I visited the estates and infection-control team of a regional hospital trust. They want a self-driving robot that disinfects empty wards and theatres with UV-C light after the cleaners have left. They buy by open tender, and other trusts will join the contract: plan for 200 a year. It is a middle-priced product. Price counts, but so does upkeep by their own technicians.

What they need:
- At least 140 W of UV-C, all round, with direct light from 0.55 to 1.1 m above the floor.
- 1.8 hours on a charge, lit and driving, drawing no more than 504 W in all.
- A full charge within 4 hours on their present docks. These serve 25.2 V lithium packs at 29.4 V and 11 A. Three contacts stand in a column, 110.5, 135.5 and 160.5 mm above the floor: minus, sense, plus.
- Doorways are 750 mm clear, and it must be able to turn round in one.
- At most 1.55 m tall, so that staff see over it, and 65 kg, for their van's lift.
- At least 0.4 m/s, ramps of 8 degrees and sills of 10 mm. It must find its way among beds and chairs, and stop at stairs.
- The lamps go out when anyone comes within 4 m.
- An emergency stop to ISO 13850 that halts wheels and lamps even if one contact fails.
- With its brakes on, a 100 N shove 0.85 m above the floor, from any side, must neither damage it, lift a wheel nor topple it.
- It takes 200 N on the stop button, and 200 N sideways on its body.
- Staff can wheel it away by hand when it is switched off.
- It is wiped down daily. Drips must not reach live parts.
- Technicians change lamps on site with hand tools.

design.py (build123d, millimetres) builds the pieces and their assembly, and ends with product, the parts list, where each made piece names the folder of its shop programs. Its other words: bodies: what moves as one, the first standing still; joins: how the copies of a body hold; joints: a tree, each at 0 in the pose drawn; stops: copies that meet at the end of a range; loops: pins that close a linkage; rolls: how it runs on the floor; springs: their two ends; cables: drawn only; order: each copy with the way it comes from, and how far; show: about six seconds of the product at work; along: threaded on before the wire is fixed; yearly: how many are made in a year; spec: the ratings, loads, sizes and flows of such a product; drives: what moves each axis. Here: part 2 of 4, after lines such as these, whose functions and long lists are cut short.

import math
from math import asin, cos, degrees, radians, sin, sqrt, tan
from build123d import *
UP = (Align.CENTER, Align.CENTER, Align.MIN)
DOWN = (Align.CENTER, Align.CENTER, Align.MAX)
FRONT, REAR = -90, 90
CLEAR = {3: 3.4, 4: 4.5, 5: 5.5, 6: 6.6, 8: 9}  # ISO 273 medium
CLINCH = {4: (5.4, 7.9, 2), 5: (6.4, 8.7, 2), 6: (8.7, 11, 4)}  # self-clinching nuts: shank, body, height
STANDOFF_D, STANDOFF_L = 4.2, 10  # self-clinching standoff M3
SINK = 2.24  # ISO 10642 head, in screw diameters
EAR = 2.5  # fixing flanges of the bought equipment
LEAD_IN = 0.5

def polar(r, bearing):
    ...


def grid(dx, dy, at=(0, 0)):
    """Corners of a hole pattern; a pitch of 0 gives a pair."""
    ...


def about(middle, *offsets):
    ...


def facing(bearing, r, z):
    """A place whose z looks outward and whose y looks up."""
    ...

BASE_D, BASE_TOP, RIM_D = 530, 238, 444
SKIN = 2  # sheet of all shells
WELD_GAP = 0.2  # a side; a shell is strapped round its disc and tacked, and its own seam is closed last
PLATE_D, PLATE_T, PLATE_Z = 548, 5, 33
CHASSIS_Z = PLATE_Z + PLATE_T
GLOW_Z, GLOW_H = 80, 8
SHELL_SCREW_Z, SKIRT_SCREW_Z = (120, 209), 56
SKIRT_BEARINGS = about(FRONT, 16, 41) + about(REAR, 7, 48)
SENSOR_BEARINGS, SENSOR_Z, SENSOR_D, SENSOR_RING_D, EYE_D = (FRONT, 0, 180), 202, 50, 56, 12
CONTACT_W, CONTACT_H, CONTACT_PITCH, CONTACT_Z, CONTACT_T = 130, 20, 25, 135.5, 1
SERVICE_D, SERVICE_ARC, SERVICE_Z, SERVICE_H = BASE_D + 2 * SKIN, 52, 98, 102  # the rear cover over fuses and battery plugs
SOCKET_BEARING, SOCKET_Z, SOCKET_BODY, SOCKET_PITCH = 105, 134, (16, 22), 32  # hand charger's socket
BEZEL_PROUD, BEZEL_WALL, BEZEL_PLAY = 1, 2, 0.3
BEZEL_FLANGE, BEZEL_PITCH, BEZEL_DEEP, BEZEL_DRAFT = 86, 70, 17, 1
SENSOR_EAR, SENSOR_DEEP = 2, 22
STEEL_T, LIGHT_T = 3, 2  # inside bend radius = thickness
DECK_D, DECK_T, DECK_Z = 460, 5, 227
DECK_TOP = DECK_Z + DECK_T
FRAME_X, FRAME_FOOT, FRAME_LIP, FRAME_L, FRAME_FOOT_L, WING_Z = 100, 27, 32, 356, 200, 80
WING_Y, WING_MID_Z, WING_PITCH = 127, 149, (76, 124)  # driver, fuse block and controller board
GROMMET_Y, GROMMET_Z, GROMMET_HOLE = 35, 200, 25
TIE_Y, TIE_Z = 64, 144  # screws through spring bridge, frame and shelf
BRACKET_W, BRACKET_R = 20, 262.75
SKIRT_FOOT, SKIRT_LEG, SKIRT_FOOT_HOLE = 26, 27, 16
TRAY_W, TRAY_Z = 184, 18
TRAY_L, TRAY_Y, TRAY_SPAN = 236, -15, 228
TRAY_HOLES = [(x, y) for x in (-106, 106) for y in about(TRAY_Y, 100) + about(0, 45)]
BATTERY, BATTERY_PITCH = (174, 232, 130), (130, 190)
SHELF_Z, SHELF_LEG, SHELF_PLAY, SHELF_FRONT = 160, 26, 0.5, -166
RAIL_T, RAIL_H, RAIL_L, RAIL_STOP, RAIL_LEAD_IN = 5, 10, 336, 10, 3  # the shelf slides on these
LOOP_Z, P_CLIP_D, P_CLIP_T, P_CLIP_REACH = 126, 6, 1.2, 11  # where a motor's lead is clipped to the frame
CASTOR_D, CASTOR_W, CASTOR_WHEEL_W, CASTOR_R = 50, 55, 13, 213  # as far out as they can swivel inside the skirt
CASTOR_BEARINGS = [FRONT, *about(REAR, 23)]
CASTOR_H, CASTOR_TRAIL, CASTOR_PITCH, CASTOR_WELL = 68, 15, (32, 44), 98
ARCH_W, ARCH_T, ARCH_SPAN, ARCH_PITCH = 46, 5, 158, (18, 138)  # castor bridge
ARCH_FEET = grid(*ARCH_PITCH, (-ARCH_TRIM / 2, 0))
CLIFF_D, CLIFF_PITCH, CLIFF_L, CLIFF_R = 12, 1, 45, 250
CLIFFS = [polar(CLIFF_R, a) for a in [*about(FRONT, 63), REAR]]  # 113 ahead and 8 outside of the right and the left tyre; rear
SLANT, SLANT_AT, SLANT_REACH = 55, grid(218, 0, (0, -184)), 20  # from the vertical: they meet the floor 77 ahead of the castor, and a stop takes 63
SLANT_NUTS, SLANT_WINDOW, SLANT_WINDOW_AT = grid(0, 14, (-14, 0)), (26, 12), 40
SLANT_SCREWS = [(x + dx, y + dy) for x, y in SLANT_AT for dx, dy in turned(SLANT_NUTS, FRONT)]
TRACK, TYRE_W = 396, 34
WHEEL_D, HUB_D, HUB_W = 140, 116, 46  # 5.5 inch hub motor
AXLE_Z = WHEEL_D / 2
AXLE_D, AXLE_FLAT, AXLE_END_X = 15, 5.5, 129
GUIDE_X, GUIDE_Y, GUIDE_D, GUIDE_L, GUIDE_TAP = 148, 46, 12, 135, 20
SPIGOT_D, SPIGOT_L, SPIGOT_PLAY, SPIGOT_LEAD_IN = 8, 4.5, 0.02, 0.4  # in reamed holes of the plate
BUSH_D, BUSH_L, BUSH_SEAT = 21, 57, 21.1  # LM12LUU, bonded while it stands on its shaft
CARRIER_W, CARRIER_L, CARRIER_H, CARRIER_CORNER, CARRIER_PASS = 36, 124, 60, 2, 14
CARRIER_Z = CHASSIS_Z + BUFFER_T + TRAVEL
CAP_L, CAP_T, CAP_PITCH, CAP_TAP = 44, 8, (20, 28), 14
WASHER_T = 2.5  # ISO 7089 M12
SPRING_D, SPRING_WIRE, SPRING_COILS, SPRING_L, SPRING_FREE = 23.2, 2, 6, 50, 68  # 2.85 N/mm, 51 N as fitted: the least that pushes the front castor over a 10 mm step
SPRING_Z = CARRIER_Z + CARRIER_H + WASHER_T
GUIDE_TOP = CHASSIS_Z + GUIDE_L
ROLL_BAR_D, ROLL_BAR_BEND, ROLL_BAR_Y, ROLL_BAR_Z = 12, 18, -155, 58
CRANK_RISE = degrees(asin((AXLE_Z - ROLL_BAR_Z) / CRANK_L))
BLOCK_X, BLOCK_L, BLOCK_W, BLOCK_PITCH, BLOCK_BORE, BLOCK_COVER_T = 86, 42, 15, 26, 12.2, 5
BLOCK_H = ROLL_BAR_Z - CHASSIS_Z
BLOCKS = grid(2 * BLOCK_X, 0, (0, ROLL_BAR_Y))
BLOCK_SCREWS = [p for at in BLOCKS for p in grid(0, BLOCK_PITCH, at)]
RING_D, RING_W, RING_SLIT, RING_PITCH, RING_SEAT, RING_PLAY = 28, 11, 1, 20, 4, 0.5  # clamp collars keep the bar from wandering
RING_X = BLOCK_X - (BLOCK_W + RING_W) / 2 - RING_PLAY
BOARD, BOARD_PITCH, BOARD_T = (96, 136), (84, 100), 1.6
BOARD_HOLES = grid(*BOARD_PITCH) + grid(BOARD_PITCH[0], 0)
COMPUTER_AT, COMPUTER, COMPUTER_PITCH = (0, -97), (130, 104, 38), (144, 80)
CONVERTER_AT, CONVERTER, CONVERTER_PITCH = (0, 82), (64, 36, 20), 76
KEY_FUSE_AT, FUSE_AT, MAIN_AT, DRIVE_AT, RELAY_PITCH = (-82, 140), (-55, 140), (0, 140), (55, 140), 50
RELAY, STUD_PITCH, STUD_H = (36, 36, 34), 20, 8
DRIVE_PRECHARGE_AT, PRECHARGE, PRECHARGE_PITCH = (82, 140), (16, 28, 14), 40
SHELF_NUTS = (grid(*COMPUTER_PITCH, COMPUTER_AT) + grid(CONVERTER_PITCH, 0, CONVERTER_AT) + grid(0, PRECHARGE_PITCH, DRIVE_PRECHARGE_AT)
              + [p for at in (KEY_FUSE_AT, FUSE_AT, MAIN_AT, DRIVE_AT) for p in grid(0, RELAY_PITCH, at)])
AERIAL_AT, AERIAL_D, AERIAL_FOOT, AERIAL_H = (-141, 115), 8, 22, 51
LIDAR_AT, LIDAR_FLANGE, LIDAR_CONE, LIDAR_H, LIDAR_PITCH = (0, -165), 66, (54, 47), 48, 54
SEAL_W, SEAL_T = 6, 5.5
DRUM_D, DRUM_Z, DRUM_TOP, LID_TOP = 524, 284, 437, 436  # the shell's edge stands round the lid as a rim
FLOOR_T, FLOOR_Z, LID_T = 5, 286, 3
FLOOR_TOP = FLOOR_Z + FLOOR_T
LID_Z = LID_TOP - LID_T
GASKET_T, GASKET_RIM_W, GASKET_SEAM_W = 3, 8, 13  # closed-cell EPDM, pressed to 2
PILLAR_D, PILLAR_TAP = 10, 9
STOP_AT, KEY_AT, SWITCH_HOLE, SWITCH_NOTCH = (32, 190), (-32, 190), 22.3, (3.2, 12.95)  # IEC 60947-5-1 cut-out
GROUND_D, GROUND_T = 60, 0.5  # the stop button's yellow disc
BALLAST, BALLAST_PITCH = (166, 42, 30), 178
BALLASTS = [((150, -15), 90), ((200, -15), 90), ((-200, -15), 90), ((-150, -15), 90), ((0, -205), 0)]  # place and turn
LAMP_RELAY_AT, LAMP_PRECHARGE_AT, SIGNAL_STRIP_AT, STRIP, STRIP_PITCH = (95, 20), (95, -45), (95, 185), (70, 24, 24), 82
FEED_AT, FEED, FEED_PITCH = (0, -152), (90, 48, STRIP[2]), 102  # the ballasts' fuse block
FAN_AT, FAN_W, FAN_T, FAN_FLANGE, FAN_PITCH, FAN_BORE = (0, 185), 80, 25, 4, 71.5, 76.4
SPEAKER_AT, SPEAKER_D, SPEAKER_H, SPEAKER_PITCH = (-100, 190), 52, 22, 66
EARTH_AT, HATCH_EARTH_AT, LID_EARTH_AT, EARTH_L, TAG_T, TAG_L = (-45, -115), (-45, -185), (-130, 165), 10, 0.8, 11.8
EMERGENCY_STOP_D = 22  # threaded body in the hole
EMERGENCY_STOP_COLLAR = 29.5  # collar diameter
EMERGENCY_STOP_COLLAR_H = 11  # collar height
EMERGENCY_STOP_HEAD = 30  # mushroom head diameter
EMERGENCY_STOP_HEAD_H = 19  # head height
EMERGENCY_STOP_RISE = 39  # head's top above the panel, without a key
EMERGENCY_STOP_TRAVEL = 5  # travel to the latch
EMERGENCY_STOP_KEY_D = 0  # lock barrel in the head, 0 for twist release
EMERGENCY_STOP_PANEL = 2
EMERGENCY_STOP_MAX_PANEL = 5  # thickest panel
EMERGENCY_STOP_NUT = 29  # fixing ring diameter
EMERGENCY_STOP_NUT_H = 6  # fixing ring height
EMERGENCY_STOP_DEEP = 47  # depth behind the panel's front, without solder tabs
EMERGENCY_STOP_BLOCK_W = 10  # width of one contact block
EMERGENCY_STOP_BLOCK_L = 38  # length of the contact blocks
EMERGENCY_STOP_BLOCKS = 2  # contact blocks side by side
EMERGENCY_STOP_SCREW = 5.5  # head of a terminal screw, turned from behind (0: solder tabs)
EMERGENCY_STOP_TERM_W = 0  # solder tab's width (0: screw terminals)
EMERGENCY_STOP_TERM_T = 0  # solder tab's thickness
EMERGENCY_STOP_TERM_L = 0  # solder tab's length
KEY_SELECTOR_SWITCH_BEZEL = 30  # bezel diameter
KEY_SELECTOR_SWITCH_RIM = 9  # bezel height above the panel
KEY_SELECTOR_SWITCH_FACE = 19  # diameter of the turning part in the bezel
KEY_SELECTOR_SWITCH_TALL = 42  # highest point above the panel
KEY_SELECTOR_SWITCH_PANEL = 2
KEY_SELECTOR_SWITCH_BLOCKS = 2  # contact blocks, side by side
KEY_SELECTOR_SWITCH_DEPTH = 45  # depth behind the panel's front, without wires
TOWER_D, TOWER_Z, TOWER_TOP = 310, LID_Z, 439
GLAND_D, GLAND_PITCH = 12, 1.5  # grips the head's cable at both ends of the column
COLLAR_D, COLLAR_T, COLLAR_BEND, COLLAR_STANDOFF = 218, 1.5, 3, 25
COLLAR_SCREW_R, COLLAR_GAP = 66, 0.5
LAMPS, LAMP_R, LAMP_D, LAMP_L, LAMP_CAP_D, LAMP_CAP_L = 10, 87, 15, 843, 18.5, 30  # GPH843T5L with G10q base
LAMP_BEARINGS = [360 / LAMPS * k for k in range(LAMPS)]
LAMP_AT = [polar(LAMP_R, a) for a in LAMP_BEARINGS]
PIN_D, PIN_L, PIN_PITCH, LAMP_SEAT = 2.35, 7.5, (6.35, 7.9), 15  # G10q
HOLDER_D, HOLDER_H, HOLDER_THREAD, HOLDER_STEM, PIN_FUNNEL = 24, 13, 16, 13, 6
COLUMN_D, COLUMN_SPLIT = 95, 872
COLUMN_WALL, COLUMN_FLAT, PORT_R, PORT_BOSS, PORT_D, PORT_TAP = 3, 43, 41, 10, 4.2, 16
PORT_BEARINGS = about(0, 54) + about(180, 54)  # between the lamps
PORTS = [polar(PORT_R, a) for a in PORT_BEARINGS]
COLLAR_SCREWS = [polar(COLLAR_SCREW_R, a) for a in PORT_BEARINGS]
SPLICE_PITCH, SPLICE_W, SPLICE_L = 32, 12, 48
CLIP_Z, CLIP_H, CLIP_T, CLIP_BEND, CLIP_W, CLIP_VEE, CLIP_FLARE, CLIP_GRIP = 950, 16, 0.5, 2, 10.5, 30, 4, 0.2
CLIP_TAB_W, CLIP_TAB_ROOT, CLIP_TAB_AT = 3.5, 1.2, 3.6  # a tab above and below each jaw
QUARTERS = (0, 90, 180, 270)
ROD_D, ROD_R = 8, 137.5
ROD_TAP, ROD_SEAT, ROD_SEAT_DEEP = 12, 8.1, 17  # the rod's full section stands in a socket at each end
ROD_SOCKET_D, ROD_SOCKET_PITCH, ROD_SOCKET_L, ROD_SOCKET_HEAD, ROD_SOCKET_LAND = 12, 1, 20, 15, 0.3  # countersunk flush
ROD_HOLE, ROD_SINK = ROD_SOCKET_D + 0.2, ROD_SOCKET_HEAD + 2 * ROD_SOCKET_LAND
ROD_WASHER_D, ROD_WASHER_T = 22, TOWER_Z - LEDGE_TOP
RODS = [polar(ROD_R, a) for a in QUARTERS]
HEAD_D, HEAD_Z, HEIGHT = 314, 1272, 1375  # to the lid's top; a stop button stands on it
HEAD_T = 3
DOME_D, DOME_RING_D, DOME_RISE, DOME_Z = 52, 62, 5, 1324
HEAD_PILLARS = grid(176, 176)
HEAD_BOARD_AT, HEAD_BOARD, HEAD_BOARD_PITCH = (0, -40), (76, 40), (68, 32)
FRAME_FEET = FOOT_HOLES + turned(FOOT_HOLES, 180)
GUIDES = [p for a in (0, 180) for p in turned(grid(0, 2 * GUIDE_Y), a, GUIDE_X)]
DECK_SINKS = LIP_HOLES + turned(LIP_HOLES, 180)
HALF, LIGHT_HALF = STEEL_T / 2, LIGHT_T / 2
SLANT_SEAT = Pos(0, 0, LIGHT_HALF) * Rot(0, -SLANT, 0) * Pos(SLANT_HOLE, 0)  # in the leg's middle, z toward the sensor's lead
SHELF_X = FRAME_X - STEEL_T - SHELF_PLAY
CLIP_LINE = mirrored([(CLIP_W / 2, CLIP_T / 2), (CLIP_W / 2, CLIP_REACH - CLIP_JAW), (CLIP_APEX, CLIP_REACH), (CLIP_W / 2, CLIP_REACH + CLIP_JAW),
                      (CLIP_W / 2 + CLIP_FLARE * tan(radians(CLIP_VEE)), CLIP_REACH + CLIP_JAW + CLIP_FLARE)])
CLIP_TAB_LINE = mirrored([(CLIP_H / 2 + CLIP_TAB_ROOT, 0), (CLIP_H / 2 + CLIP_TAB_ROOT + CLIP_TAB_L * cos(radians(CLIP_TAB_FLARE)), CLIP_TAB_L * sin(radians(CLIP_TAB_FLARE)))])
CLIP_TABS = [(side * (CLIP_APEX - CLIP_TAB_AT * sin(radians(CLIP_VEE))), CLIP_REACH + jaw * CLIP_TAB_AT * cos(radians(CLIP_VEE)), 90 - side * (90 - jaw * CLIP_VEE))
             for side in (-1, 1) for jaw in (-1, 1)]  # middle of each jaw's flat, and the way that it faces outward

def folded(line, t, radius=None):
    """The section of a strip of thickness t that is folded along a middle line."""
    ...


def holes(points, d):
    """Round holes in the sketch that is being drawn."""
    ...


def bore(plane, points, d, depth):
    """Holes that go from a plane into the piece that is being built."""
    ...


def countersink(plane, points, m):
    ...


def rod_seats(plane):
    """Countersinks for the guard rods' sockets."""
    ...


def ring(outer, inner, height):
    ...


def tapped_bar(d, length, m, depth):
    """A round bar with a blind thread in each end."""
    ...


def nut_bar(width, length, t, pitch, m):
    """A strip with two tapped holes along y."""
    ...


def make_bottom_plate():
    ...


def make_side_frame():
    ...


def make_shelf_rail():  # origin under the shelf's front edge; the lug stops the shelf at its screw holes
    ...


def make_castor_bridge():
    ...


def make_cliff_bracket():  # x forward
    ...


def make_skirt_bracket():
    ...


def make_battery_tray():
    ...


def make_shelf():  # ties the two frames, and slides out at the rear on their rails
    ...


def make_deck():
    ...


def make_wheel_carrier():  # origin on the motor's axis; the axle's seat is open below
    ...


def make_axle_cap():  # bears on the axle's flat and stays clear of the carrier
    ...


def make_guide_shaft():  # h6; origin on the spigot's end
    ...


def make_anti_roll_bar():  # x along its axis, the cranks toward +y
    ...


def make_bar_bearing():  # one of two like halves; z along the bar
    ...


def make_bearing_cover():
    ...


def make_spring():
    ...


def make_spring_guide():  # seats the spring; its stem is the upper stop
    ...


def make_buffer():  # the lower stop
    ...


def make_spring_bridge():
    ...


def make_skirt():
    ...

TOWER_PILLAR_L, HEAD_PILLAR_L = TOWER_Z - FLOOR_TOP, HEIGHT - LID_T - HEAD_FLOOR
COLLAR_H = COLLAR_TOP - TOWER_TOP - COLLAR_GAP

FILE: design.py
def make_collar():  # origin on its top face, z toward its rim
    with BuildPart() as collar:
        Cylinder(COLLAR_D / 2, COLLAR_H, align=UP)
        fillet(collar.edges().sort_by(Axis.Z)[0], COLLAR_BEND + COLLAR_T)  # the least radius that spins
        offset(amount=-COLLAR_T, openings=collar.faces().sort_by(Axis.Z)[-1])
        Hole(COLUMN_D / 2 + COLLAR_GAP)
        bore(Plane.XY.offset(COLLAR_T), LAMP_AT, GROMMET_HOLE, COLLAR_T)
        bore(Plane.XY.offset(COLLAR_T), COLLAR_SCREWS, CLEAR[3], COLLAR_T)
    return collar.part


def make_collar_seal():  # covers the collar's slit round the column
    return ring(COLUMN_D + 2 * SEAL_W, COLUMN_D, GASKET_T)


def column_section():
    """A round extrusion; inside it four flats for the splice bars and four screw ports"""
    with BuildSketch() as section:
        Circle(COLUMN_D / 2)
        with BuildSketch(mode=Mode.SUBTRACT):
            Circle(COLUMN_D / 2 - COLUMN_WALL)
            Rectangle(2 * COLUMN_FLAT, 2 * COLUMN_FLAT, mode=Mode.INTERSECT)
        with Locations(*PORTS):
            Circle(PORT_BOSS / 2)
        with Locations(*[Rot(0, 0, a) * Pos(PORT_R, 0) for a in PORT_BEARINGS]):
            Rectangle(PORT_BOSS / 2, PORT_BOSS, align=(Align.MIN, Align.CENTER))
        holes(PORTS, PORT_D)
    return section.sketch


LOWER_L, UPPER_L = COLUMN_SPLIT - TOWER_TOP, HEAD_Z - COLUMN_SPLIT
# Holes through the column's wall: bearing, height, diameter
LOWER_HOLES = [(a, LOWER_L - SPLICE_PITCH / 2, CLEAR[3]) for a in QUARTERS]
UPPER_HOLES = [(a, SPLICE_PITCH / 2, CLEAR[3]) for a in QUARTERS] + [(a, CLIP_Z - COLUMN_SPLIT, 3) for a in LAMP_BEARINGS]


def column(length, tapped_end, wall_holes):
    with BuildPart() as part:
        extrude(column_section(), amount=length)
        bore(tapped_end, PORTS, 5, PORT_TAP)
        for bearing, z, d in wall_holes:
            bore(facing(bearing, COLUMN_D / 2, z), [(0, 0)], d, 5)
    return part.part


def make_lower_column():
    return column(LOWER_L, Plane.XY.reverse(), LOWER_HOLES)


def make_upper_column():
    return column(UPPER_L, Plane.XY.offset(UPPER_L), UPPER_HOLES)


def make_splice_bar():
    return nut_bar(SPLICE_W, SPLICE_L, STEEL_T, SPLICE_PITCH, 3)


def make_lamp_clip():  # as it sits on the tube
    with BuildPart() as clip:
        with BuildSketch(Plane.XZ):
            add(folded(CLIP_LINE, CLIP_T, CLIP_BEND))
        extrude(amount=CLIP_H / 2, both=True)
        for x, z, way in CLIP_TABS:
            out = Vector(cos(radians(way)), 0, sin(radians(way)))
            with BuildSketch(Plane((x, 0, z), x_dir=(0, 1, 0), z_dir=Vector(0, 1, 0).cross(out))):
                add(folded(CLIP_TAB_LINE, CLIP_T, CLIP_BEND))
            extrude(amount=CLIP_TAB_W / 2, both=True)
        bore(Plane.XY.offset(CLIP_T), [(0, 0)], CLEAR[3], CLIP_T)
    return clip.part


ROD_L = HEAD_Z - TOWER_TOP + 2 * ROD_SEAT_DEEP


def make_guard_rod():  # quenched and tempered bar, as people wheel the robot by these
    return tapped_bar(ROD_D, ROD_L, 4, ROD_TAP)


def make_rod_socket():  # origin on the head's face, z into the plate
    with BuildPart() as socket:
        with BuildSketch(Plane.XZ):
            Polygon((0, 0), (ROD_SOCKET_HEAD / 2, 0), (ROD_SOCKET_HEAD / 2, ROD_SOCKET_LAND), (ROD_SOCKET_D / 2, (ROD_SINK - ROD_SOCKET_D) / 2),
                    (ROD_SOCKET_D / 2, ROD_SOCKET_L), (0, ROD_SOCKET_L), align=None)
        revolve(axis=Axis.Z)
        chamfer(socket.edges().filter_by(GeomType.CIRCLE).sort_by(Axis.Z)[-1], 0.7 * ROD_SOCKET_PITCH)
        with Locations(Plane.XY.reverse()):
            CounterSinkHole(ROD_SEAT / 2, ROD_SEAT / 2 + LEAD_IN, depth=ROD_SEAT_DEEP, counter_sink_angle=90)
        Hole(CLEAR[4] / 2)
    return socket.part


def make_socket_washer():  # below, it spaces the lids' ledge from the tower plate
    return ring(ROD_WASHER_D, ROD_SOCKET_D + 0.4, ROD_WASHER_T)


# ---------------------------------------------------------------- head

def make_head_plate():
    with BuildPart() as plate:
        with BuildSketch():
            Circle(HEAD_D / 2 - SKIN - WELD_GAP)
            holes(LAMP_AT, GROMMET_HOLE)
            holes([(0, 0)], GLAND_D + 0.4)
            holes(PORTS, CLEAR[5])
            holes(grid(*HEAD_BOARD_PITCH, HEAD_BOARD_AT), STANDOFF_D)
        extrude(amount=HEAD_T)
        countersink(Plane.XY.reverse(), HEAD_PILLARS, 3)
        rod_seats(Plane.XY.reverse())
    return plate.part


def make_head_gasket():  # under the lid; it has its free thickness here
    return ring(HEAD_D, HEAD_D - 2 * GASKET_RIM_W, GASKET_T)


def make_head_lid():  # comes off for a change of lamps; it lies over the shell's edge
    with BuildPart() as lid:
        Cylinder(HEAD_D / 2, LID_T, align=UP)
        Hole(SWITCH_HOLE / 2)
        countersink(Plane.XY.offset(LID_T), HEAD_PILLARS, 3)
    return lid.part


def make_head_pillar():
    return tapped_bar(PILLAR_D, HEAD_PILLAR_L, 3, PILLAR_TAP)


def circuit_board(size, fixings):
    with BuildPart() as board:
        with BuildSketch():
            Rectangle(*size)
            holes(fixings, 3.2)
        extrude(amount=BOARD_T)
    return board.part


def make_controller_board():
    return circuit_board(BOARD, BOARD_HOLES)


def make_head_board():
    return circuit_board(HEAD_BOARD, grid(*HEAD_BOARD_PITCH))


# ---------------------------------------------------------------- bought: wheels

BEARING_D, BEARING_W = 32, 9  # 6002-2RS
BEARING_Z = (-HUB_W / 2, HUB_W / 2 - 3 - BEARING_W)
STATOR_D, STATOR_W = 100, 16


def make_motor_axle():  # z outward from the tyre's middle, the flat toward -y
    end, shoulder = AXLE_END_X - TRACK / 2, GUIDE_X + CARRIER_W / 2 - TRACK / 2
    with BuildPart() as axle:
        with Locations((0, 0, end)):
            Cylinder(AXLE_D / 2 - 0.01, BEARING_Z[1] + BEARING_W - end, align=UP)
        chamfer(axle.edges().sort_by(Axis.Z)[0], LEAD_IN)
        with Locations((0, -AXLE_FLAT, shoulder)):
            Box(AXLE_D, AXLE_D, HUB_W, align=(Align.CENTER, Align.MAX, Align.MAX), mode=Mode.SUBTRACT)
        with Locations((0, 0, shoulder)):
            Cylinder(10, -HUB_W / 2 - shoulder, align=UP)
        bore(Plane.XY, [(0, 0)], 7, -end)  # the lead's way
    return axle.part


def make_motor_stator():
    with BuildPart() as stator:
        with BuildSketch():
            Circle(STATOR_D / 2)
            with PolarLocations(STATOR_D / 2 - 7, 27):
                Rectangle(16, 3, mode=Mode.SUBTRACT)
            Circle(AXLE_D / 2 - 0.01, mode=Mode.SUBTRACT)
        extrude(amount=STATOR_W / 2, both=True)
    return stator.part


def make_motor_encoder():
    return ring(56, AXLE_D - 0.02, 4)


def make_motor_brake():
    return ring(90, BEARING_D + 10, 10)


def make_motor_bearing():
    return ring(BEARING_D, AXLE_D + 0.04, BEARING_W)


def make_motor_rotor():
    with BuildPart() as rotor:
        Cylinder(HUB_D / 2, HUB_W)
        chamfer(rotor.edges().filter_by(GeomType.CIRCLE), 3)
        Cylinder(STATOR_D / 2 + 0.6, HUB_W - 8, mode=Mode.SUBTRACT)
        with Locations(*[(0, 0, z) for z in BEARING_Z]):
            Cylinder(BEARING_D / 2 + 3, BEARING_W, align=UP)
            Cylinder(BEARING_D / 2, BEARING_W, align=UP, mode=Mode.SUBTRACT)
    return rotor.part


def make_tyre():
    with BuildPart() as tyre:
        Cylinder(WHEEL_D / 2, TYRE_W)
        fillet(tyre.edges().filter_by(GeomType.CIRCLE), 1.5)
        Hole(HUB_D / 2)
    return tyre.part


def make_ball_bush():
    with BuildPart() as bush:
        Cylinder(BUSH_D / 2 - 0.01, BUSH_L, align=UP)
        chamfer(bush.edges().filter_by(GeomType.CIRCLE), 0.4)
        Hole(GUIDE_D / 2 + 0.02)
    return bush.part


def make_bar_collar():  # one of two like halves, with a counterbore and a thread; x along the bar
    with BuildPart() as half:
        with BuildSketch(Plane.YZ):
            Circle(RING_D / 2)
            Circle(ROLL_BAR_D / 2, mode=Mode.SUBTRACT)
            with Locations((0, RING_SLIT / 2)):
                Rectangle(RING_D, RING_D, align=(Align.CENTER, Align.MIN), mode=Mode.INTERSECT)
        extrude(amount=RING_W / 2, both=True)
        top = Plane.XY.offset(RING_D / 2)
        bore(top, [(0, -RING_PITCH / 2)], 4, RING_D / 2)
        bore(top, [(0, RING_PITCH / 2)], CLEAR[4], RING_D / 2)
        bore(top, [(0, RING_PITCH / 2)], 7.4, RING_D / 2 - RING_SEAT)
    return half.part


CASTOR_AXLE = (0, CASTOR_TRAIL, CASTOR_D / 2 - CASTOR_H)
CASTOR_PLATE_T = 5


def make_castor_mount():
    with BuildPart() as mount:
        with BuildSketch():
            RectangleRounded(CASTOR_PITCH[0] + 14, CASTOR_PITCH[1] + 14, 5)
            holes(grid(*CASTOR_PITCH), 5)
        extrude(amount=-CASTOR_PLATE_T)
        Cylinder(20, 11, align=DOWN)  # ball race
        Cylinder(5, 30, align=DOWN)
    return mount.part


def make_castor_fork():
    with BuildPart() as fork:
        with BuildSketch(Plane.YZ):
            with Locations(CASTOR_AXLE[1:]):
                Circle(16)
            Polygon((-12, -14), (-12, -34), (CASTOR_TRAIL - 9, CASTOR_AXLE[2] - 12), (CASTOR_TRAIL + 14, CASTOR_AXLE[2] + 6), (13, -14), align=None)
        extrude(amount=CASTOR_W / 2 - CASTOR_WHEEL_W - 0.3, both=True)
        with Locations((0, 0, -11.1)):
            Cylinder(20, 4, align=DOWN)
        with Locations(Location(CASTOR_AXLE, (0, 90, 0))):
            Cylinder(4, CASTOR_W - 2)
        Cylinder(5.05, 30.2, align=DOWN, mode=Mode.SUBTRACT)
    return fork.part


def make_castor_wheel():
    with BuildPart() as wheel:
        Cylinder(CASTOR_D / 2, CASTOR_WHEEL_W)
        fillet(wheel.edges().filter_by(GeomType.CIRCLE), 3.5)
        Hole(4.05)
    return wheel.part


# ---------------------------------------------------------------- bought: equipment

def cased(size, pitch, fins=0):
    """A case on a flange with M4 holes, and cooling ribs along y."""
    with BuildPart() as case:
        with BuildSketch():
            RectangleRounded(max(size[0], pitch[0] + 11), max(size[1], pitch[1] + 11), 3)
            holes(grid(*pitch), CLEAR[4])
        extrude(amount=EAR)
        with BuildSketch():
            RectangleRounded(*size[:2], 3)
        extrude(amount=size[2])
        if fins:
            with Locations((0, 0, size[2])), GridLocations((size[0] - 8) / fins, 1, fins, 1):
                Box((size[0] - 8) / fins / 2, size[1], 5, align=DOWN, mode=Mode.SUBTRACT)
    return case.part


def studded(size, pitch, studs):
    with BuildPart() as case:
        add(cased(size, pitch))
        with Locations(*[(x, y, size[2]) for x, y in studs]):
            Cylinder(3, STUD_H, align=UP)
    return case.part


def make_battery():
    with BuildPart() as battery:
        with BuildSketch():
            RectangleRounded(*BATTERY[:2], 6)
        extrude(amount=BATTERY[2])
        bore(Plane.XY.reverse(), grid(*BATTERY_PITCH), 5, 10)
    return battery.part


DRIVER, FUSE_BLOCK, FUSE_HOLDER = (97, 112, 31), (84, 112, 26), (26, 36, 22)


def make_computer():
    return cased(COMPUTER, COMPUTER_PITCH, 14)


def make_converter():
    return cased(CONVERTER, (CONVERTER_PITCH, 0), 7)


def make_driver():
    return cased(DRIVER, WING_PITCH)


def make_fuse_block():
    with BuildPart() as block:
        add(cased(FUSE_BLOCK, WING_PITCH))
        with Locations((0, 0, FUSE_BLOCK[2])), GridLocations(1, 15, 1, 4):  # blade fuses
            Box(19, 5, 4, align=UP)
    return block.part


def make_fuse_holder():
    return studded(FUSE_HOLDER, (0, RELAY_PITCH), grid(0, STUD_PITCH))


def make_contactor():
    return studded(RELAY, (0, RELAY_PITCH), grid(STUD_PITCH, 0))


def make_precharge_resistor():
    return cased(PRECHARGE, (0, PRECHARGE_PITCH), 2)


def make_ballast_block():
    with BuildPart() as block:
        add(cased(FEED, (FEED_PITCH, 0)))
        with Locations((0, -FEED[1] / 4, FEED[2])), GridLocations(15, 1, len(BALLASTS), 1):  # blade fuses
            Box(5, 19, 4, align=UP)
    return block.part


def make_ballast():
    return cased(BALLAST, (BALLAST_PITCH, 0))


def make_terminal_block():
    with BuildPart() as block:
        add(cased(STRIP, (STRIP_PITCH, 0)))
        with Locations((0, 0, STRIP[2])), GridLocations(12, 1, 4, 1):
            Box(1.5, STRIP[1], 6, align=DOWN, mode=Mode.SUBTRACT)
    return block.part


def make_speaker():  # sounds downward
    with BuildPart() as speaker:
        with BuildSketch():
            SlotOverall(SPEAKER_PITCH + 12, 14)
            holes(grid(SPEAKER_PITCH, 0), CLEAR[4])
        extrude(amount=EAR)
        Cylinder(SPEAKER_D / 2, SPEAKER_H, align=UP)
        Cone(SPEAKER_D / 2 - 3, 8, 9, align=UP, mode=Mode.SUBTRACT)
    return speaker.part


def make_fan_frame():
    with BuildPart() as frame:
        with BuildSketch(Plane.XY, Plane.XY.offset(FAN_T - FAN_FLANGE)):
            RectangleRounded(FAN_W, FAN_W, 4)
            holes(grid(FAN_PITCH, FAN_PITCH), 4.3)
        extrude(amount=FAN_FLANGE)
        Cylinder(FAN_W / 2 - 0.3, FAN_T, align=UP)
        Hole(FAN_BORE / 2)
        Box(FAN_W - 2, 3, 3, align=UP)  # struts and motor
        Box(3, FAN_W - 2, 3, align=UP)
        Cylinder(17, 3, align=UP)
        Cylinder(4, FAN_T - 6, align=UP)
    return frame.part


def make_fan_rotor():
    with BuildPart() as rotor:
        with Locations((0, 0, 3.2)):
            Cylinder(17, FAN_T - 4, align=UP)
        with Locations((0, 0, 14)), PolarLocations(25, 7):
            Box(22, 20, 1.2, rotation=(40, 0, 0))
        Cylinder(4.05, FAN_T - 5.9, align=UP, mode=Mode.SUBTRACT)
    return rotor.part


# ---------------------------------------------------------------- bought: sensors, switches and lamps

def make_lidar():
    with BuildPart() as lidar:
        with BuildSketch():
            RectangleRounded(LIDAR_FLANGE, LIDAR_FLANGE, 6)
            holes(grid(LIDAR_PITCH, LIDAR_PITCH), CLEAR[3])
        extrude(amount=4)
        with Locations((0, 0, 4)):  # window
            Cone(LIDAR_CONE[0] / 2, LIDAR_CONE[1] / 2, LIDAR_H - 12, align=UP)
        Cylinder(LIDAR_CONE[1] / 2, LIDAR_H, align=UP)
        fillet(lidar.edges().sort_by(Axis.Z)[-1], 1.5)
    return lidar.part


def make_cliff_sensor():  # looks down
    with BuildPart() as sensor:
        Cylinder(CLIFF_D / 2, CLIFF_L, align=UP)
        chamfer(sensor.edges().filter_by(GeomType.CIRCLE), LEAD_IN)
        bore(Plane.XY.reverse(), [(0, 0)], CLIFF_D - 3, LEAD_IN)  # window
    return sensor.part


def make_aerial():
    with BuildPart() as aerial:
        Cylinder(AERIAL_D / 2, AERIAL_H, align=UP)
        fillet(aerial.edges().sort_by(Axis.Z)[-1], 2)
        Cylinder(AERIAL_FOOT / 2, 3, align=UP)
        Cylinder(3, DECK_T + 8, align=DOWN)
    return aerial.part


def sensor_body(d):
    """A round case that fills a bezel, with two ears behind it."""
    with BuildPart() as body:
        with Locations((0, 0, BEZEL_PROUD)):
            Cylinder(d / 2, SENSOR_DEEP + BEZEL_PROUD, align=DOWN)
        with BuildSketch(Plane.XY.offset(-BEZEL_DEEP)):
            SlotOverall(BEZEL_PITCH + 9, 12)
            holes(grid(BEZEL_PITCH, 0), CLEAR[3])
        extrude(amount=-SENSOR_EAR)
    return body.part


def make_round_sensor():
    with BuildPart() as sensor:
        add(sensor_body(SENSOR_D))
        bore(Plane.XY.offset(BEZEL_PROUD), [(0, 0)], EYE_D, 4)
    return sensor.part


def make_sensor_eye():
    with BuildPart() as eye:
        with Locations((0, 0, BEZEL_PROUD)):
            Cylinder(EYE_D / 2, 4, align=DOWN)
            Cone(EYE_D / 4, EYE_D / 8, 1.5, rotation=(180, 0, 0), align=UP, mode=Mode.SUBTRACT)
    return eye.part


def make_detector():
    with BuildPart() as detector:
        with BuildSketch(Plane.XZ):  # lens
            with BuildLine():
                RadiusArc((0, BEZEL_PROUD + DOME_RISE), (DOME_D / 2, BEZEL_PROUD), (DOME_D ** 2 / 4 + DOME_RISE ** 2) / (2 * DOME_RISE))
                Polyline((DOME_D / 2, BEZEL_PROUD), (0, BEZEL_PROUD), (0, BEZEL_PROUD + DOME_RISE))
            make_face()
        revolve(axis=Axis.Z)
        add(sensor_body(DOME_D))
    return detector.part


def make_light_strip():
    with BuildPart() as strip:
        add(ring(BASE_D + 1, BASE_D - 14, GLOW_H))
        with Locations((0, 0, -3)):
            add(ring(BASE_D - 2 * SKIN - 0.1, BASE_D - 14, GLOW_H + 6))
    return strip.part


def make_deck_seal():  # the rims press it to 4; it has its free thickness here
    return ring(RIM_D + 1 + 2 * SEAL_W, RIM_D + 1, SEAL_T)


def make_charge_socket():
    with BuildPart() as socket:
        with BuildSketch():
            RectangleRounded(28, SOCKET_PITCH + 8, 3)
            holes(grid(0, SOCKET_PITCH), CLEAR[3])
        extrude(amount=EAR)
        Box(*SOCKET_BODY, 20, align=DOWN)
        with Locations((0, 0, EAR)):
            Box(8.4, 16, 10, align=DOWN, mode=Mode.SUBTRACT)
        with Locations(*[(0, y, -8) for y in about(0, 3.6)]):
            Cylinder(2, 8, align=UP)
    return socket.part

def make_emergency_stop_body():
    with BuildPart() as body:
        Cylinder(EMERGENCY_STOP_COLLAR / 2, EMERGENCY_STOP_COLLAR_H, align=(Align.CENTER, Align.CENTER, Align.MIN))
        fillet(body.edges().group_by(Axis.Z)[-1], 1.2)
        Cylinder(EMERGENCY_STOP_D / 2, EMERGENCY_STOP_MAX_PANEL + EMERGENCY_STOP_NUT_H + 2, rotation=(180, 0, 0), align=(Align.CENTER, Align.CENTER, Align.MIN))
        with Locations((0, 0, EMERGENCY_STOP_COLLAR_H)):
            Cylinder(0.41 * EMERGENCY_STOP_D + 0.15, 2 * EMERGENCY_STOP_TRAVEL + 2, mode=Mode.SUBTRACT)  # the head's stem slides here
    return body.part


def make_emergency_stop_head():
    with BuildPart() as head:
        with Locations((0, 0, EMERGENCY_STOP_RISE - EMERGENCY_STOP_HEAD_H / 2)):
            Cylinder(EMERGENCY_STOP_HEAD / 2, EMERGENCY_STOP_HEAD_H)
        fillet(head.edges().group_by(Axis.Z)[-1], 0.5 * EMERGENCY_STOP_HEAD_H)
        fillet(head.edges().group_by(Axis.Z)[0], 1.5)
        with Locations((0, 0, EMERGENCY_STOP_COLLAR_H - 0.8)):
            Cylinder(0.41 * EMERGENCY_STOP_D, EMERGENCY_STOP_RISE - EMERGENCY_STOP_COLLAR_H - 2, align=(Align.CENTER, Align.CENTER, Align.MIN))
        if EMERGENCY_STOP_KEY_D:
            with Locations((0, 0, EMERGENCY_STOP_RISE - 1)):
                Cylinder(EMERGENCY_STOP_KEY_D / 2, 5, align=(Align.CENTER, Align.CENTER, Align.MIN))
            with Locations((0, 0, EMERGENCY_STOP_RISE + 4)):
                Box(2, 0.55 * EMERGENCY_STOP_KEY_D, 6, mode=Mode.SUBTRACT)  # keyway
        else:
            with BuildSketch(Plane.XY.offset(EMERGENCY_STOP_RISE)):  # arrows that show the way to turn
                for a in (0, 120, 240):
                    SlotArc(CenterArc((0, 0), 0.19 * EMERGENCY_STOP_HEAD, a, 60), 0.035 * EMERGENCY_STOP_HEAD)
                    with Locations(Location((0.19 * EMERGENCY_STOP_HEAD * math.cos(math.radians(a)), 0.19 * EMERGENCY_STOP_HEAD * math.sin(math.radians(a)), 0), (0, 0, a + 30))):
                        RegularPolygon(0.07 * EMERGENCY_STOP_HEAD, 3)
            extrude(amount=-0.7, mode=Mode.SUBTRACT)
    return head.part


def make_emergency_stop_nut():
    with BuildPart() as nut:
        with Locations((0, 0, -EMERGENCY_STOP_PANEL - EMERGENCY_STOP_NUT_H / 2)):
            Cylinder(EMERGENCY_STOP_NUT / 2, EMERGENCY_STOP_NUT_H)
            with PolarLocations(EMERGENCY_STOP_NUT / 2, 12):
                Cylinder(0.05 * EMERGENCY_STOP_NUT, EMERGENCY_STOP_NUT_H, mode=Mode.SUBTRACT)
            Cylinder(EMERGENCY_STOP_D / 2, EMERGENCY_STOP_NUT_H, mode=Mode.SUBTRACT)
    return nut.part


def make_emergency_stop_contacts():
    top = -EMERGENCY_STOP_MAX_PANEL - EMERGENCY_STOP_NUT_H - 2
    with BuildPart() as contacts:
        with Locations((0, 0, top - 3)):
            Box(EMERGENCY_STOP_COLLAR, EMERGENCY_STOP_COLLAR, 6)  # coupling on the body's end
        fillet(contacts.edges().filter_by(Axis.Z), 2)
        with Locations((0, 0, (top - 6 - EMERGENCY_STOP_DEEP) / 2)):
            with GridLocations(EMERGENCY_STOP_BLOCK_W, 0, EMERGENCY_STOP_BLOCKS, 1):
                Box(EMERGENCY_STOP_BLOCK_W - 0.3, EMERGENCY_STOP_BLOCK_L, EMERGENCY_STOP_DEEP + top - 6)
        if EMERGENCY_STOP_SCREW:
            with GridLocations(EMERGENCY_STOP_BLOCK_W, EMERGENCY_STOP_BLOCK_L, EMERGENCY_STOP_BLOCKS, 2):
                with Locations((0, 0, 8 - EMERGENCY_STOP_DEEP)):
                    Box(4.5, 12, 4.5, mode=Mode.SUBTRACT)  # the wire goes in at the block's end
            with GridLocations(EMERGENCY_STOP_BLOCK_W, EMERGENCY_STOP_BLOCK_L - 10, EMERGENCY_STOP_BLOCKS, 2):
                with Locations((0, 0, -EMERGENCY_STOP_DEEP)):
                    Cylinder(EMERGENCY_STOP_SCREW / 2 + 0.5, 6, mode=Mode.SUBTRACT)
                with Locations((0, 0, 2.2 - EMERGENCY_STOP_DEEP)):
                    Cylinder(EMERGENCY_STOP_SCREW / 2, 2.4)  # terminal screw, sunk
                with Locations((0, 0, 1 - EMERGENCY_STOP_DEEP)):
                    Box(EMERGENCY_STOP_SCREW, 1, 1.6, mode=Mode.SUBTRACT)
        else:
            with Locations((0, 0, -EMERGENCY_STOP_DEEP - EMERGENCY_STOP_TERM_L / 2)):
                with GridLocations(EMERGENCY_STOP_BLOCK_W, EMERGENCY_STOP_BLOCK_L - 1.6 * EMERGENCY_STOP_TERM_W, EMERGENCY_STOP_BLOCKS, 2):
                    Box(EMERGENCY_STOP_TERM_W, EMERGENCY_STOP_TERM_T, EMERGENCY_STOP_TERM_L)
    return contacts.part


def make_stop_ground():
    return ring(GROUND_D, SWITCH_HOLE, GROUND_T)


def make_key_selector_switch_head():
    with BuildPart() as head:
        with Locations((0, 0, KEY_SELECTOR_SWITCH_RIM / 2)):
            Cylinder(KEY_SELECTOR_SWITCH_BEZEL / 2, KEY_SELECTOR_SWITCH_RIM)
        chamfer(head.edges().group_by(Axis.Z)[-1], 1.5)
        with Locations((0, 0, -8)):
            Cylinder(11, 16)  # M22 barrel through the panel
        with Locations((0, 11.5, -0.4 * KEY_SELECTOR_SWITCH_PANEL)):
            Box(3, 2.4, 0.8 * KEY_SELECTOR_SWITCH_PANEL)  # lug that sits in the hole's notch
        with Locations((0, 0, KEY_SELECTOR_SWITCH_RIM / 2 + 1)):
            Cylinder(KEY_SELECTOR_SWITCH_FACE / 2 + 0.15, KEY_SELECTOR_SWITCH_RIM - 2, mode=Mode.SUBTRACT)  # pocket for the turning part
        with Locations((0, 0, -9)):
            Cylinder(8, 14, mode=Mode.SUBTRACT)
    return head.part


def make_key_selector_switch_nut():
    with BuildPart() as nut:
        with Locations((0, 0, -KEY_SELECTOR_SWITCH_PANEL - 2.5)):
            Cylinder(14.3, 5)
            Cylinder(11, 5, mode=Mode.SUBTRACT)
            with PolarLocations(14.6, 12):
                Cylinder(1.2, 5, mode=Mode.SUBTRACT)  # grips for the ring spanner
    return nut.part


def make_key_selector_switch_lock():
    with BuildPart() as lock:
        with Locations((0, 0, KEY_SELECTOR_SWITCH_RIM / 2 + 1.75)):
            Cylinder(KEY_SELECTOR_SWITCH_FACE / 2, KEY_SELECTOR_SWITCH_RIM - 0.5)
        chamfer(lock.edges().group_by(Axis.Z)[-1], 0.6)
        with Locations((0, 0, (KEY_SELECTOR_SWITCH_RIM + KEY_SELECTOR_SWITCH_TALL) / 2 - 6)):
            Box(2, 8, KEY_SELECTOR_SWITCH_TALL - KEY_SELECTOR_SWITCH_RIM - 12)  # the key's blade
        with BuildSketch(Plane.YZ):
            with Locations((0, KEY_SELECTOR_SWITCH_TALL - 10)):
                RectangleRounded(24, 20, 7)
            with Locations((0, KEY_SELECTOR_SWITCH_TALL - 5)):
                Circle(2.5, mode=Mode.SUBTRACT)  # for a key ring
        extrude(amount=1, both=True)
    return lock.part


def make_key_selector_switch_contacts():
    deep = KEY_SELECTOR_SWITCH_DEPTH - 20
    with BuildPart() as block:
        with Locations((0, 0, -16)):
            Box(30, 34, 8)  # carrier, clamped on the barrel
        with Locations((0, 0, -14)):
            Cylinder(11.05, 4, mode=Mode.SUBTRACT)
        with Locations((0, 0, -20 - deep / 2)):
            with GridLocations(20, 1, KEY_SELECTOR_SWITCH_BLOCKS, 1):
                Box(9.8, 40, deep)
        with Locations((0, 0, -KEY_SELECTOR_SWITCH_DEPTH)):
            with GridLocations(20, 30, KEY_SELECTOR_SWITCH_BLOCKS, 2):
                Cylinder(3.3, 8, mode=Mode.SUBTRACT)
        with Locations((0, 0, -KEY_SELECTOR_SWITCH_DEPTH + 3)):
            with GridLocations(20, 30, KEY_SELECTOR_SWITCH_BLOCKS, 2):
                Cylinder(2.9, 2)  # terminal screws
                with Locations((0, 0, -1)):
                    Box(5, 0.8, 1.2, mode=Mode.SUBTRACT)
        with Locations((0, 0, -KEY_SELECTOR_SWITCH_DEPTH + 8)):
            with GridLocations(20, 40, KEY_SELECTOR_SWITCH_BLOCKS, 2):
                Box(5, 8, 4, mode=Mode.SUBTRACT)  # wire entries
    return block.part


def ring_nut(thread, flats, height):
    with BuildPart() as nut:
        with BuildSketch():
            RegularPolygon(flats / 2, 6, major_radius=False)
            Circle(thread / 2, mode=Mode.SUBTRACT)
        extrude(amount=height)
    return nut.part


def make_gland():
    with BuildPart() as gland:
        with BuildSketch():
            RegularPolygon(7.5, 6, major_radius=False)
        extrude(amount=3.5)
        with Locations((0, 0, 5.5)):
            Cylinder(8.4, 16.5, align=UP)
        fillet(gland.edges().sort_by(Axis.Z)[-1], 2.4)
        Cylinder(GLAND_D / 2, 16)
        Hole(3.25)
    return gland.part


def make_p_clip():  # origin on its screw; the lead lies toward +y
    with BuildPart() as clip:
        with BuildSketch(Plane.YZ):
            with Locations((-5, 0)):
                Rectangle(P_CLIP_REACH + 5, 2 * P_CLIP_T, align=Align.MIN)
            with Locations((P_CLIP_REACH, P_CLIP_D / 2 + P_CLIP_T)):
                Circle(P_CLIP_D / 2 + P_CLIP_T)
                Circle(P_CLIP_D / 2, mode=Mode.SUBTRACT)
        extrude(amount=5, both=True)
        Hole(2.2)
    return clip.part


def make_earth_stud():
    with BuildPart() as stud:
        Cylinder(5.5 / 2, TAG_T, align=UP)
        Cylinder(2, EARTH_L, align=UP)
    return stud.part


def make_earth_tag():  # the wire leaves toward +x
    with BuildPart() as tag:
        with BuildSketch():
            Circle(8.5 / 2)
            Rectangle(TAG_L - 4, 3.4, align=(Align.MIN, Align.CENTER))
            Circle(4.3 / 2, mode=Mode.SUBTRACT)
        extrude(amount=TAG_T)
        with BuildSketch(Plane.YZ.offset(TAG_L)), Locations((0, 2)):
            Circle(2)
            Circle(2 - TAG_T, mode=Mode.SUBTRACT)
        extrude(amount=-4.8)
    return tag.part


def make_lamp_tube():
    with BuildPart() as tube:
        with Locations((0, 0, LAMP_CAP_L - LAMP_SEAT)):
            add(ring(LAMP_D, LAMP_D - 2, LAMP_L - 2 * (LAMP_CAP_L - LAMP_SEAT)))
    return tube.part


def make_lamp_base():
    with BuildPart() as base:
        Cylinder(LAMP_CAP_D / 2, LAMP_CAP_L, align=UP)
        chamfer(base.edges().filter_by(GeomType.CIRCLE), LEAD_IN)
        bore(Plane.XY.offset(LAMP_CAP_L), [(0, 0)], LAMP_D + 0.1, LAMP_SEAT)
        with Locations(*grid(*PIN_PITCH)):
            Cylinder(PIN_D / 2, PIN_L, align=DOWN)
    return base.part


def make_lamp_cap():
    with BuildPart() as cap:
        with Locations((0, 0, LAMP_L)):
            Cylinder(LAMP_CAP_D / 2, LAMP_CAP_L, align=DOWN)
        chamfer(cap.edges().filter_by(GeomType.CIRCLE), LEAD_IN)
        bore(Plane.XY.offset(LAMP_L - LAMP_CAP_L).reverse(), [(0, 0)], LAMP_D + 0.1, LAMP_SEAT)
    return cap.part


def make_lamp_holder():
    with BuildPart() as holder:
        Cylinder(HOLDER_D / 2, HOLDER_H, align=UP)
        Cylinder(HOLDER_THREAD / 2, HOLDER_STEM, align=DOWN)
        with Locations(Plane.XY.offset(HOLDER_H)), Locations(*grid(*PIN_PITCH)):  # funnels lead the pins in
            CounterSinkHole(PIN_D / 2, PIN_FUNNEL / 2, depth=PIN_L + 1, counter_sink_angle=90)
    return holder.part


def make_grommet(sheet=STEEL_T):  # for sheet that lies on z = 0
    with BuildPart() as grommet:
        with Locations((0, 0, -2), (0, 0, sheet)):
            Cylinder(GROMMET_HOLE / 2 + 2, 2, align=UP)
        Cylinder(GROMMET_HOLE / 2, sheet, align=UP)
        Hole(LAMP_CAP_D / 2)
    return grommet.part


# ---------------------------------------------------------------- bought: fasteners

def socket_screw(m, length, profile, top, key):
    """A screw from its head's half section, with a hexagon socket."""
    with BuildPart() as screw:
        with BuildSketch(Plane.XZ):
            Polygon((0, -length), (m * 0.4, -length), (m / 2, m * 0.1 - length), *profile, (0, top), align=None)
        revolve(axis=Axis.Z)
        with BuildSketch(Plane.XY.offset(top)):
            RegularPolygon(key / 2, 6, major_radius=False)
        extrude(amount=-0.35 * m, mode=Mode.SUBTRACT)
    return screw.part


KEY_SIZE = {3: 2, 4: 2.5, 5: 3, 6: 4, 8: 5}


def button(m, length):  # ISO 7380
    r, h = {3: 5.7, 4: 7.6, 5: 9.5, 6: 10.5, 8: 14}[m] / 2, 0.55 * m
    return socket_screw(m, length, [(m / 2, 0), (r, 0), (r, 0.15 * h), (0.8 * r, 0.6 * h), (0.46 * r, h)], h, KEY_SIZE[m])


def sunk(m, length):  # ISO 10642
    return socket_screw(m, length, [(m / 2, (1 - SINK) * m / 2), (SINK * m / 2, 0)], 0, KEY_SIZE[m])


def cap_screw(m, length):  # ISO 4762
    r = (1.5 * m + 1) / 2
    return socket_screw(m, length, [(m / 2, 0), (r, 0), (r, m)], m, m - 1)


def make_tapping_screw():  # ST2.9 x 9.5
    with BuildPart() as screw:
        with BuildSketch(Plane.XZ):
            Polygon((0, -9.5), (0.3, -9.5), (1.45, -7.2), (1.45, 0), (2.75, 0), (2.75, 1.4), (1.8, 2.4), (0, 2.4), align=None)
        revolve(axis=Axis.Z)
    return screw.part


def lock_nut(m):  # ISO 10511
    flats, body, height = {3: (5.5, 2.4, 4), 4: (7, 3.2, 5), 6: (10, 5.2, 7)}[m]
    with BuildPart() as nut:
        add(ring_nut(m, flats, body))
        add(ring(0.9 * flats, m, height))
    return nut.part


def clinch_nut(m):
    shank, body, height = CLINCH[m]
    with BuildPart() as nut:
        Cylinder(body / 2, height, align=UP)
        Cylinder(shank / 2, 0.9, align=DOWN)
        Hole(m / 2)
    return nut.part


def make_collar_standoff():
    with BuildPart() as standoff:
        with BuildSketch():
            RegularPolygon(5.5 / 2, 6, major_radius=False)
        extrude(amount=COLLAR_STANDOFF)
        Cylinder(1.5, 6, align=DOWN)
        bore(Plane.XY.offset(COLLAR_STANDOFF), [(0, 0)], 3, 6)
    return standoff.part


# ---------------------------------------------------------------- places

FLIP = Rot(180, 0, 0)
SIDES = [Rot(0, 0, 0), Rot(0, 0, 180)]  # +x, then -x


def on(points, z):
    return [Pos(x, y, z) for x, y in points]


def under(points, z):
    return [Pos(x, y, z) * FLIP for x, y in points]


def within(places, inner):
    return [p * q for p in places for q in inner]


CASTORS = [Rot(0, 0, a) * Pos(CASTOR_R, 0, 0) for a in CASTOR_BEARINGS]
SWIVELS = on([polar(CASTOR_R, a) for a in CASTOR_BEARINGS], CASTOR_H)
CASTOR_WHEELS = within(SWIVELS, [Pos(x, *CASTOR_AXLE[1:]) * Rot(0, 90, 0) for x in about(0, (CASTOR_W - CASTOR_WHEEL_W) / 2)])
SLANTS = within(on(SLANT_AT, CHASSIS_Z), [Rot(0, 0, FRONT)])  # right, left
CLIFF_SENSORS = on(CLIFFS, PLATE_Z) + within(SLANTS, [SLANT_SEAT * Pos(0, 0, -SLANT_REACH)])
HUBS = [facing(a, TRACK / 2, AXLE_Z) for a in (0, 180)]
CARRIERS = on([(GUIDE_X, 0), (-GUIDE_X, 0)], AXLE_Z)
WEBS = [facing(a, FRAME_X, 0) for a in (0, 180)]
DRIVER_ON, FUSE_BLOCK_ON = (WEBS[0] * Pos(y, WING_MID_Z) for y in (-WING_Y, WING_Y))
BOARD_ON = WEBS[1] * Pos(-WING_Y, WING_MID_Z, STANDOFF_L - STEEL_T)
RAILS = [Pos(x, SHELF_FRONT, SHELF_Z - SHELF_LEG) * Location(Plane.YZ) for x in (FRAME_X - STEEL_T - RAIL_T, STEEL_T - FRAME_X)]
BAR_BEARINGS = within(on(BLOCKS, ROLL_BAR_Z), [Location(Plane.YZ) * Pos(0, 0, -BLOCK_W / 2) * Rot(0, 0, a) for a in (0, 180)])
BAR_COLLARS = within(on(grid(2 * RING_X, 0, (0, ROLL_BAR_Y)), ROLL_BAR_Z), [Rot(0, 0, 0), FLIP])
ROD_SOCKETS = under(RODS, TOWER_TOP) + on(RODS, HEAD_Z)
TIES = grid(2 * TIE_Y, 0, (0, TIE_Z))
STOPS_ON = [Pos(*STOP_AT, LID_TOP + GROUND_T), Pos(0, 0, HEIGHT + GROUND_T)]  # on the drum's lid and the head's
KEY_ON = Pos(*KEY_AT, LID_TOP)
P_CLIPS = within(WEBS, [Pos(0, LOOP_Z - P_CLIP_REACH)])
EARTHS = on([EARTH_AT], FLOOR_TOP) + under([EARTH_AT], TOWER_Z) + under([HATCH_EARTH_AT, LID_EARTH_AT], LID_Z)  # floor, tower plate, hatch, lid
SENSORS = [facing(a, BASE_D / 2, SENSOR_Z) for a in SENSOR_BEARINGS]
DOMES = [facing(a, HEAD_D / 2, DOME_Z) for a in QUARTERS]
SENSOR_SCREWS = under(grid(BEZEL_PITCH, 0), -BEZEL_DEEP - SENSOR_EAR)
CONTACT_ROWS = [CONTACT_Z + k * CONTACT_PITCH for k in (-1, 0, 1)]
CHARGE_SOCKET = facing(SOCKET_BEARING, SERVICE_D / 2, SOCKET_Z)
CLIPS = [facing(a, COLUMN_D / 2, CLIP_Z) for a in LAMP_BEARINGS]

if __name__ == "__main__":
    m3x5, m3x6, m3x8, m4x8 = button(3, 5), button(3, 6), button(3, 8), button(4, 8)
    m5x8, m5x10, m5x16, m5x20, m8x16 = button(5, 8), button(5, 10), button(5, 16), button(5, 20), button(8, 16)
    sunk_m3, sunk_m5, sunk_m5_long, tapping = sunk(3, 10), sunk(5, 12), sunk(5, 16), make_tapping_screw()
    nut_m6, clinch_m4, clinch_m5, standoff = lock_nut(6), clinch_nut(4), clinch_nut(5), ring(STANDOFF_D, 3, STANDOFF_L)
    grommet, gland, contactor, precharge = make_grommet(), make_gland(), make_contactor(), make_precharge_resistor()
    round_sensor, eye, fuse_holder, thin_nut = make_round_sensor(), make_sensor_eye(), make_fuse_holder(), ring_nut(12, 18, 6)

    def each(places, piece):
        return [place * piece for place in places]

    assembly = Compound(children=[
        Pos(0, 0, PLATE_Z) * make_bottom_plate(),  # Bottom plate-1
        *each(within(CASTORS, [Pos(0, 0, CHASSIS_Z)]), make_castor_bridge()),  # Castor bridge
        *each(within(CASTORS, [Pos(0, 0, CASTOR_H)]), make_castor_mount()),  # Castor mount
        *each(SWIVELS, make_castor_fork()),  # Castor fork
        *each(CASTOR_WHEELS, make_castor_wheel()),  # Castor wheel
        *each(within(CASTORS, on(grid(*CASTOR_PITCH), CASTOR_H + ARCH_T)), m5x10),  # Castor screw
        *each(within(CASTORS, on(ARCH_FEET, CHASSIS_Z + ARCH_T)), m5x10),  # Castor bridge screw
        *each(within(SIDES, [Pos(FRAME_X, 0, CHASSIS_Z)]), make_side_frame()),  # Side frame
        *each(RAILS, make_shelf_rail()),  # Shelf rail
        *each(on(FRAME_FEET, CHASSIS_Z + STEEL_T), m5x8),  # Frame screw
        *each(under(DECK_SINKS, DECK_Z - STEEL_T), clinch_m5),  # Deck nut
        *each(within([DRIVER_ON, FUSE_BLOCK_ON], under(grid(*WING_PITCH), -STEEL_T)), clinch_m4),  # Frame nut
        *each(within(P_CLIPS, under([(0, 0)], -STEEL_T)), clinch_m4),  # Lead clip nut
        *each(P_CLIPS, make_p_clip()),  # Lead clip
        *each(within(P_CLIPS, [Pos(0, 0, 2 * P_CLIP_T)]), m4x8),  # Lead clip screw
        *each(within(WEBS, on(grid(2 * GROMMET_Y, 0, (0, GROMMET_Z)), -STEEL_T)), grommet),  # Frame grommet
        *each([Rot(0, 0, a) * Pos(BRACKET_R, 0, CHASSIS_Z) for a in SKIRT_BEARINGS], make_skirt_bracket()),  # Skirt bracket
        *each(on([polar(BRACKET_R - SKIRT_FOOT_HOLE, a) for a in SKIRT_BEARINGS], CHASSIS_Z + STEEL_T), m5x8),  # Skirt bracket screw
        *each([facing(a, BRACKET_R - STEEL_T, SKIRT_SCREW_Z) * FLIP for a in SKIRT_BEARINGS], clinch_m5),  # Skirt nut
        *each(CLIFF_SENSORS, make_cliff_sensor()),  # Cliff sensor
        *each(on(CLIFFS, CHASSIS_Z), thin_nut),  # Cliff sensor nut
        *each(SLANTS, make_cliff_bracket()),  # Cliff bracket
        *each(within(SLANTS, [SLANT_SEAT * side * Pos(0, 0, LIGHT_HALF) for side in (Rot(0, 0, 0), FLIP)]), thin_nut),  # Cliff sensor nut
        *each(within(SLANTS, on(SLANT_NUTS, LIGHT_T)), clinch_m4),  # Cliff bracket nut
        *each(under(SLANT_SCREWS, PLATE_Z), button(4, 10)),  # Cliff bracket screw

        *each(on(GUIDES, CHASSIS_Z - SPIGOT_L), make_guide_shaft()),  # Guide shaft
        *each(under(GUIDES, PLATE_Z), ring(15, 5.3, 1)),  # Shaft washer
        *each(under(GUIDES, PLATE_Z - 1), m5x20),  # Lower shaft screw
        *each(on(GUIDES, CHASSIS_Z), make_buffer()),  # Buffer
        *each(CARRIERS, make_wheel_carrier()),  # Wheel carrier
        *each(on(GUIDES, CARRIER_Z + CARRIER_H - BUSH_L), make_ball_bush()),  # Ball bush
        *each(within(CARRIERS, [Pos(0, 0, -AXLE_FLAT - CAP_T)]), make_axle_cap()),  # Axle cap
        *each(within(CARRIERS, under(grid(*CAP_PITCH), -AXLE_FLAT - CAP_T)), cap_screw(5, 20)),  # Cap screw
        *each(HUBS, make_motor_axle()),  # Motor axle
        *each(HUBS, make_motor_stator()),  # Motor stator
        *each(within(HUBS, [Pos(0, 0, -STATOR_W / 2) * FLIP]), make_motor_encoder()),  # Motor encoder
        *each(within(HUBS, [Pos(0, 0, STATOR_W / 2)]), make_motor_brake()),  # Motor brake
        *each(within(HUBS, [Pos(0, 0, z) for z in BEARING_Z]), make_motor_bearing()),  # Motor bearing
        *each(HUBS, make_motor_rotor()),  # Motor rotor
        *each(HUBS, make_tyre()),  # Tyre
        *each(on(GUIDES, SPRING_Z - WASHER_T), ring(24, 13, WASHER_T)),  # Spring washer
        *each(on(GUIDES, SPRING_Z), make_spring()),  # Spring
        *each(on(GUIDES, SPRING_Z + SPRING_L), make_spring_guide()),  # Spring guide
        *each(within(SIDES, [Pos(FRAME_X, 0, GUIDE_TOP)]), make_spring_bridge()),  # Spring bridge
        *each(on(GUIDES, GUIDE_TOP + STEEL_T), m5x20),  # Upper shaft screw
        *each(within(WEBS, on(TIES, STEEL_T)), button(6, 12)),  # Tie screw
        Pos(0, ROLL_BAR_Y, ROLL_BAR_Z) * Rot(CRANK_RISE, 0, 0) * make_anti_roll_bar(),  # Anti-roll bar-1
        *each(BAR_BEARINGS, make_bar_bearing()),  # Bar bearing
        *each(on(BLOCKS, ROLL_BAR_Z + BLOCK_H), make_bearing_cover()),  # Bearing cover
        *each(under(BLOCK_SCREWS, PLATE_Z), cap_screw(5, 50)),  # Bearing screw
        *each(BAR_COLLARS, make_bar_collar()),  # Bar collar
        *each(within(BAR_COLLARS, [Pos(0, RING_PITCH / 2, RING_SEAT)]), cap_screw(4, 12)),  # Bar collar screw

        Pos(0, 0, SHELF_Z) * make_shelf(),  # Shelf-1
        *each(within(WEBS, under(TIES, SHELF_X - LIGHT_T - FRAME_X)), clinch_nut(6)),  # Tie nut
        *each(under(SHELF_NUTS, SHELF_Z - LIGHT_T), clinch_m4),  # Shelf nut
        Pos(*COMPUTER_AT, SHELF_Z) * make_computer(),  # Computer-1
        Pos(*CONVERTER_AT, SHELF_Z) * make_converter(),  # Converter-1
        Pos(*FUSE_AT, SHELF_Z) * fuse_holder,  # Main fuse-1
        Pos(*KEY_FUSE_AT, SHELF_Z) * fuse_holder,  # Key fuse-1
        Pos(*MAIN_AT, SHELF_Z) * contactor,  # Main contactor-1
        Pos(*DRIVE_AT, SHELF_Z) * contactor,  # Drive contactor-1
        Pos(*DRIVE_PRECHARGE_AT, SHELF_Z) * precharge,  # Precharge resistor-2
        *each(on(SHELF_NUTS, SHELF_Z + EAR), m4x8),  # Shelf screw
        *each(within([BOARD_ON], on(BOARD_HOLES, -STANDOFF_L)), standoff),  # Controller standoff
        BOARD_ON * make_controller_board(),  # Controller board-1
        *each(within([BOARD_ON], on(BOARD_HOLES, BOARD_T)), m3x6),  # Controller screw
        DRIVER_ON * make_driver(),  # Motor driver-1
        FUSE_BLOCK_ON * make_fuse_block(),  # Fuse block-1
        *each(within([DRIVER_ON, FUSE_BLOCK_ON], on(grid(*WING_PITCH), EAR)), m4x8),  # Wing screw
        Pos(0, TRAY_Y, TRAY_Z) * make_battery_tray(),  # Battery tray-1
        Pos(0, TRAY_Y, TRAY_Z + LIGHT_T) * make_battery(),  # Battery-1
        *each(under(grid(*BATTERY_PITCH, (0, TRAY_Y)), TRAY_Z), m5x8),  # Battery screw
        *each(under(TRAY_HOLES, PLATE_Z - LIGHT_T), button(4, 6)),  # Tray screw

        Pos(0, 0, CHASSIS_Z) * make_skirt(),  # Skirt-1
        *each([facing(a, BASE_D / 2, SKIRT_SCREW_Z) for a in SKIRT_BEARINGS], m5x8),  # Skirt screw
        Pos(0, 0, GLOW_Z) * make_light_strip(),  # Light strip-1
        Pos(0, 0, DECK_Z) * make_deck(),  # Deck-1
        *each(on(DECK_SINKS, DECK_TOP), sunk_m5),  # Deck screw
        Pos(0, 0, DECK_TOP) * make_deck_seal(),  # Deck seal-1
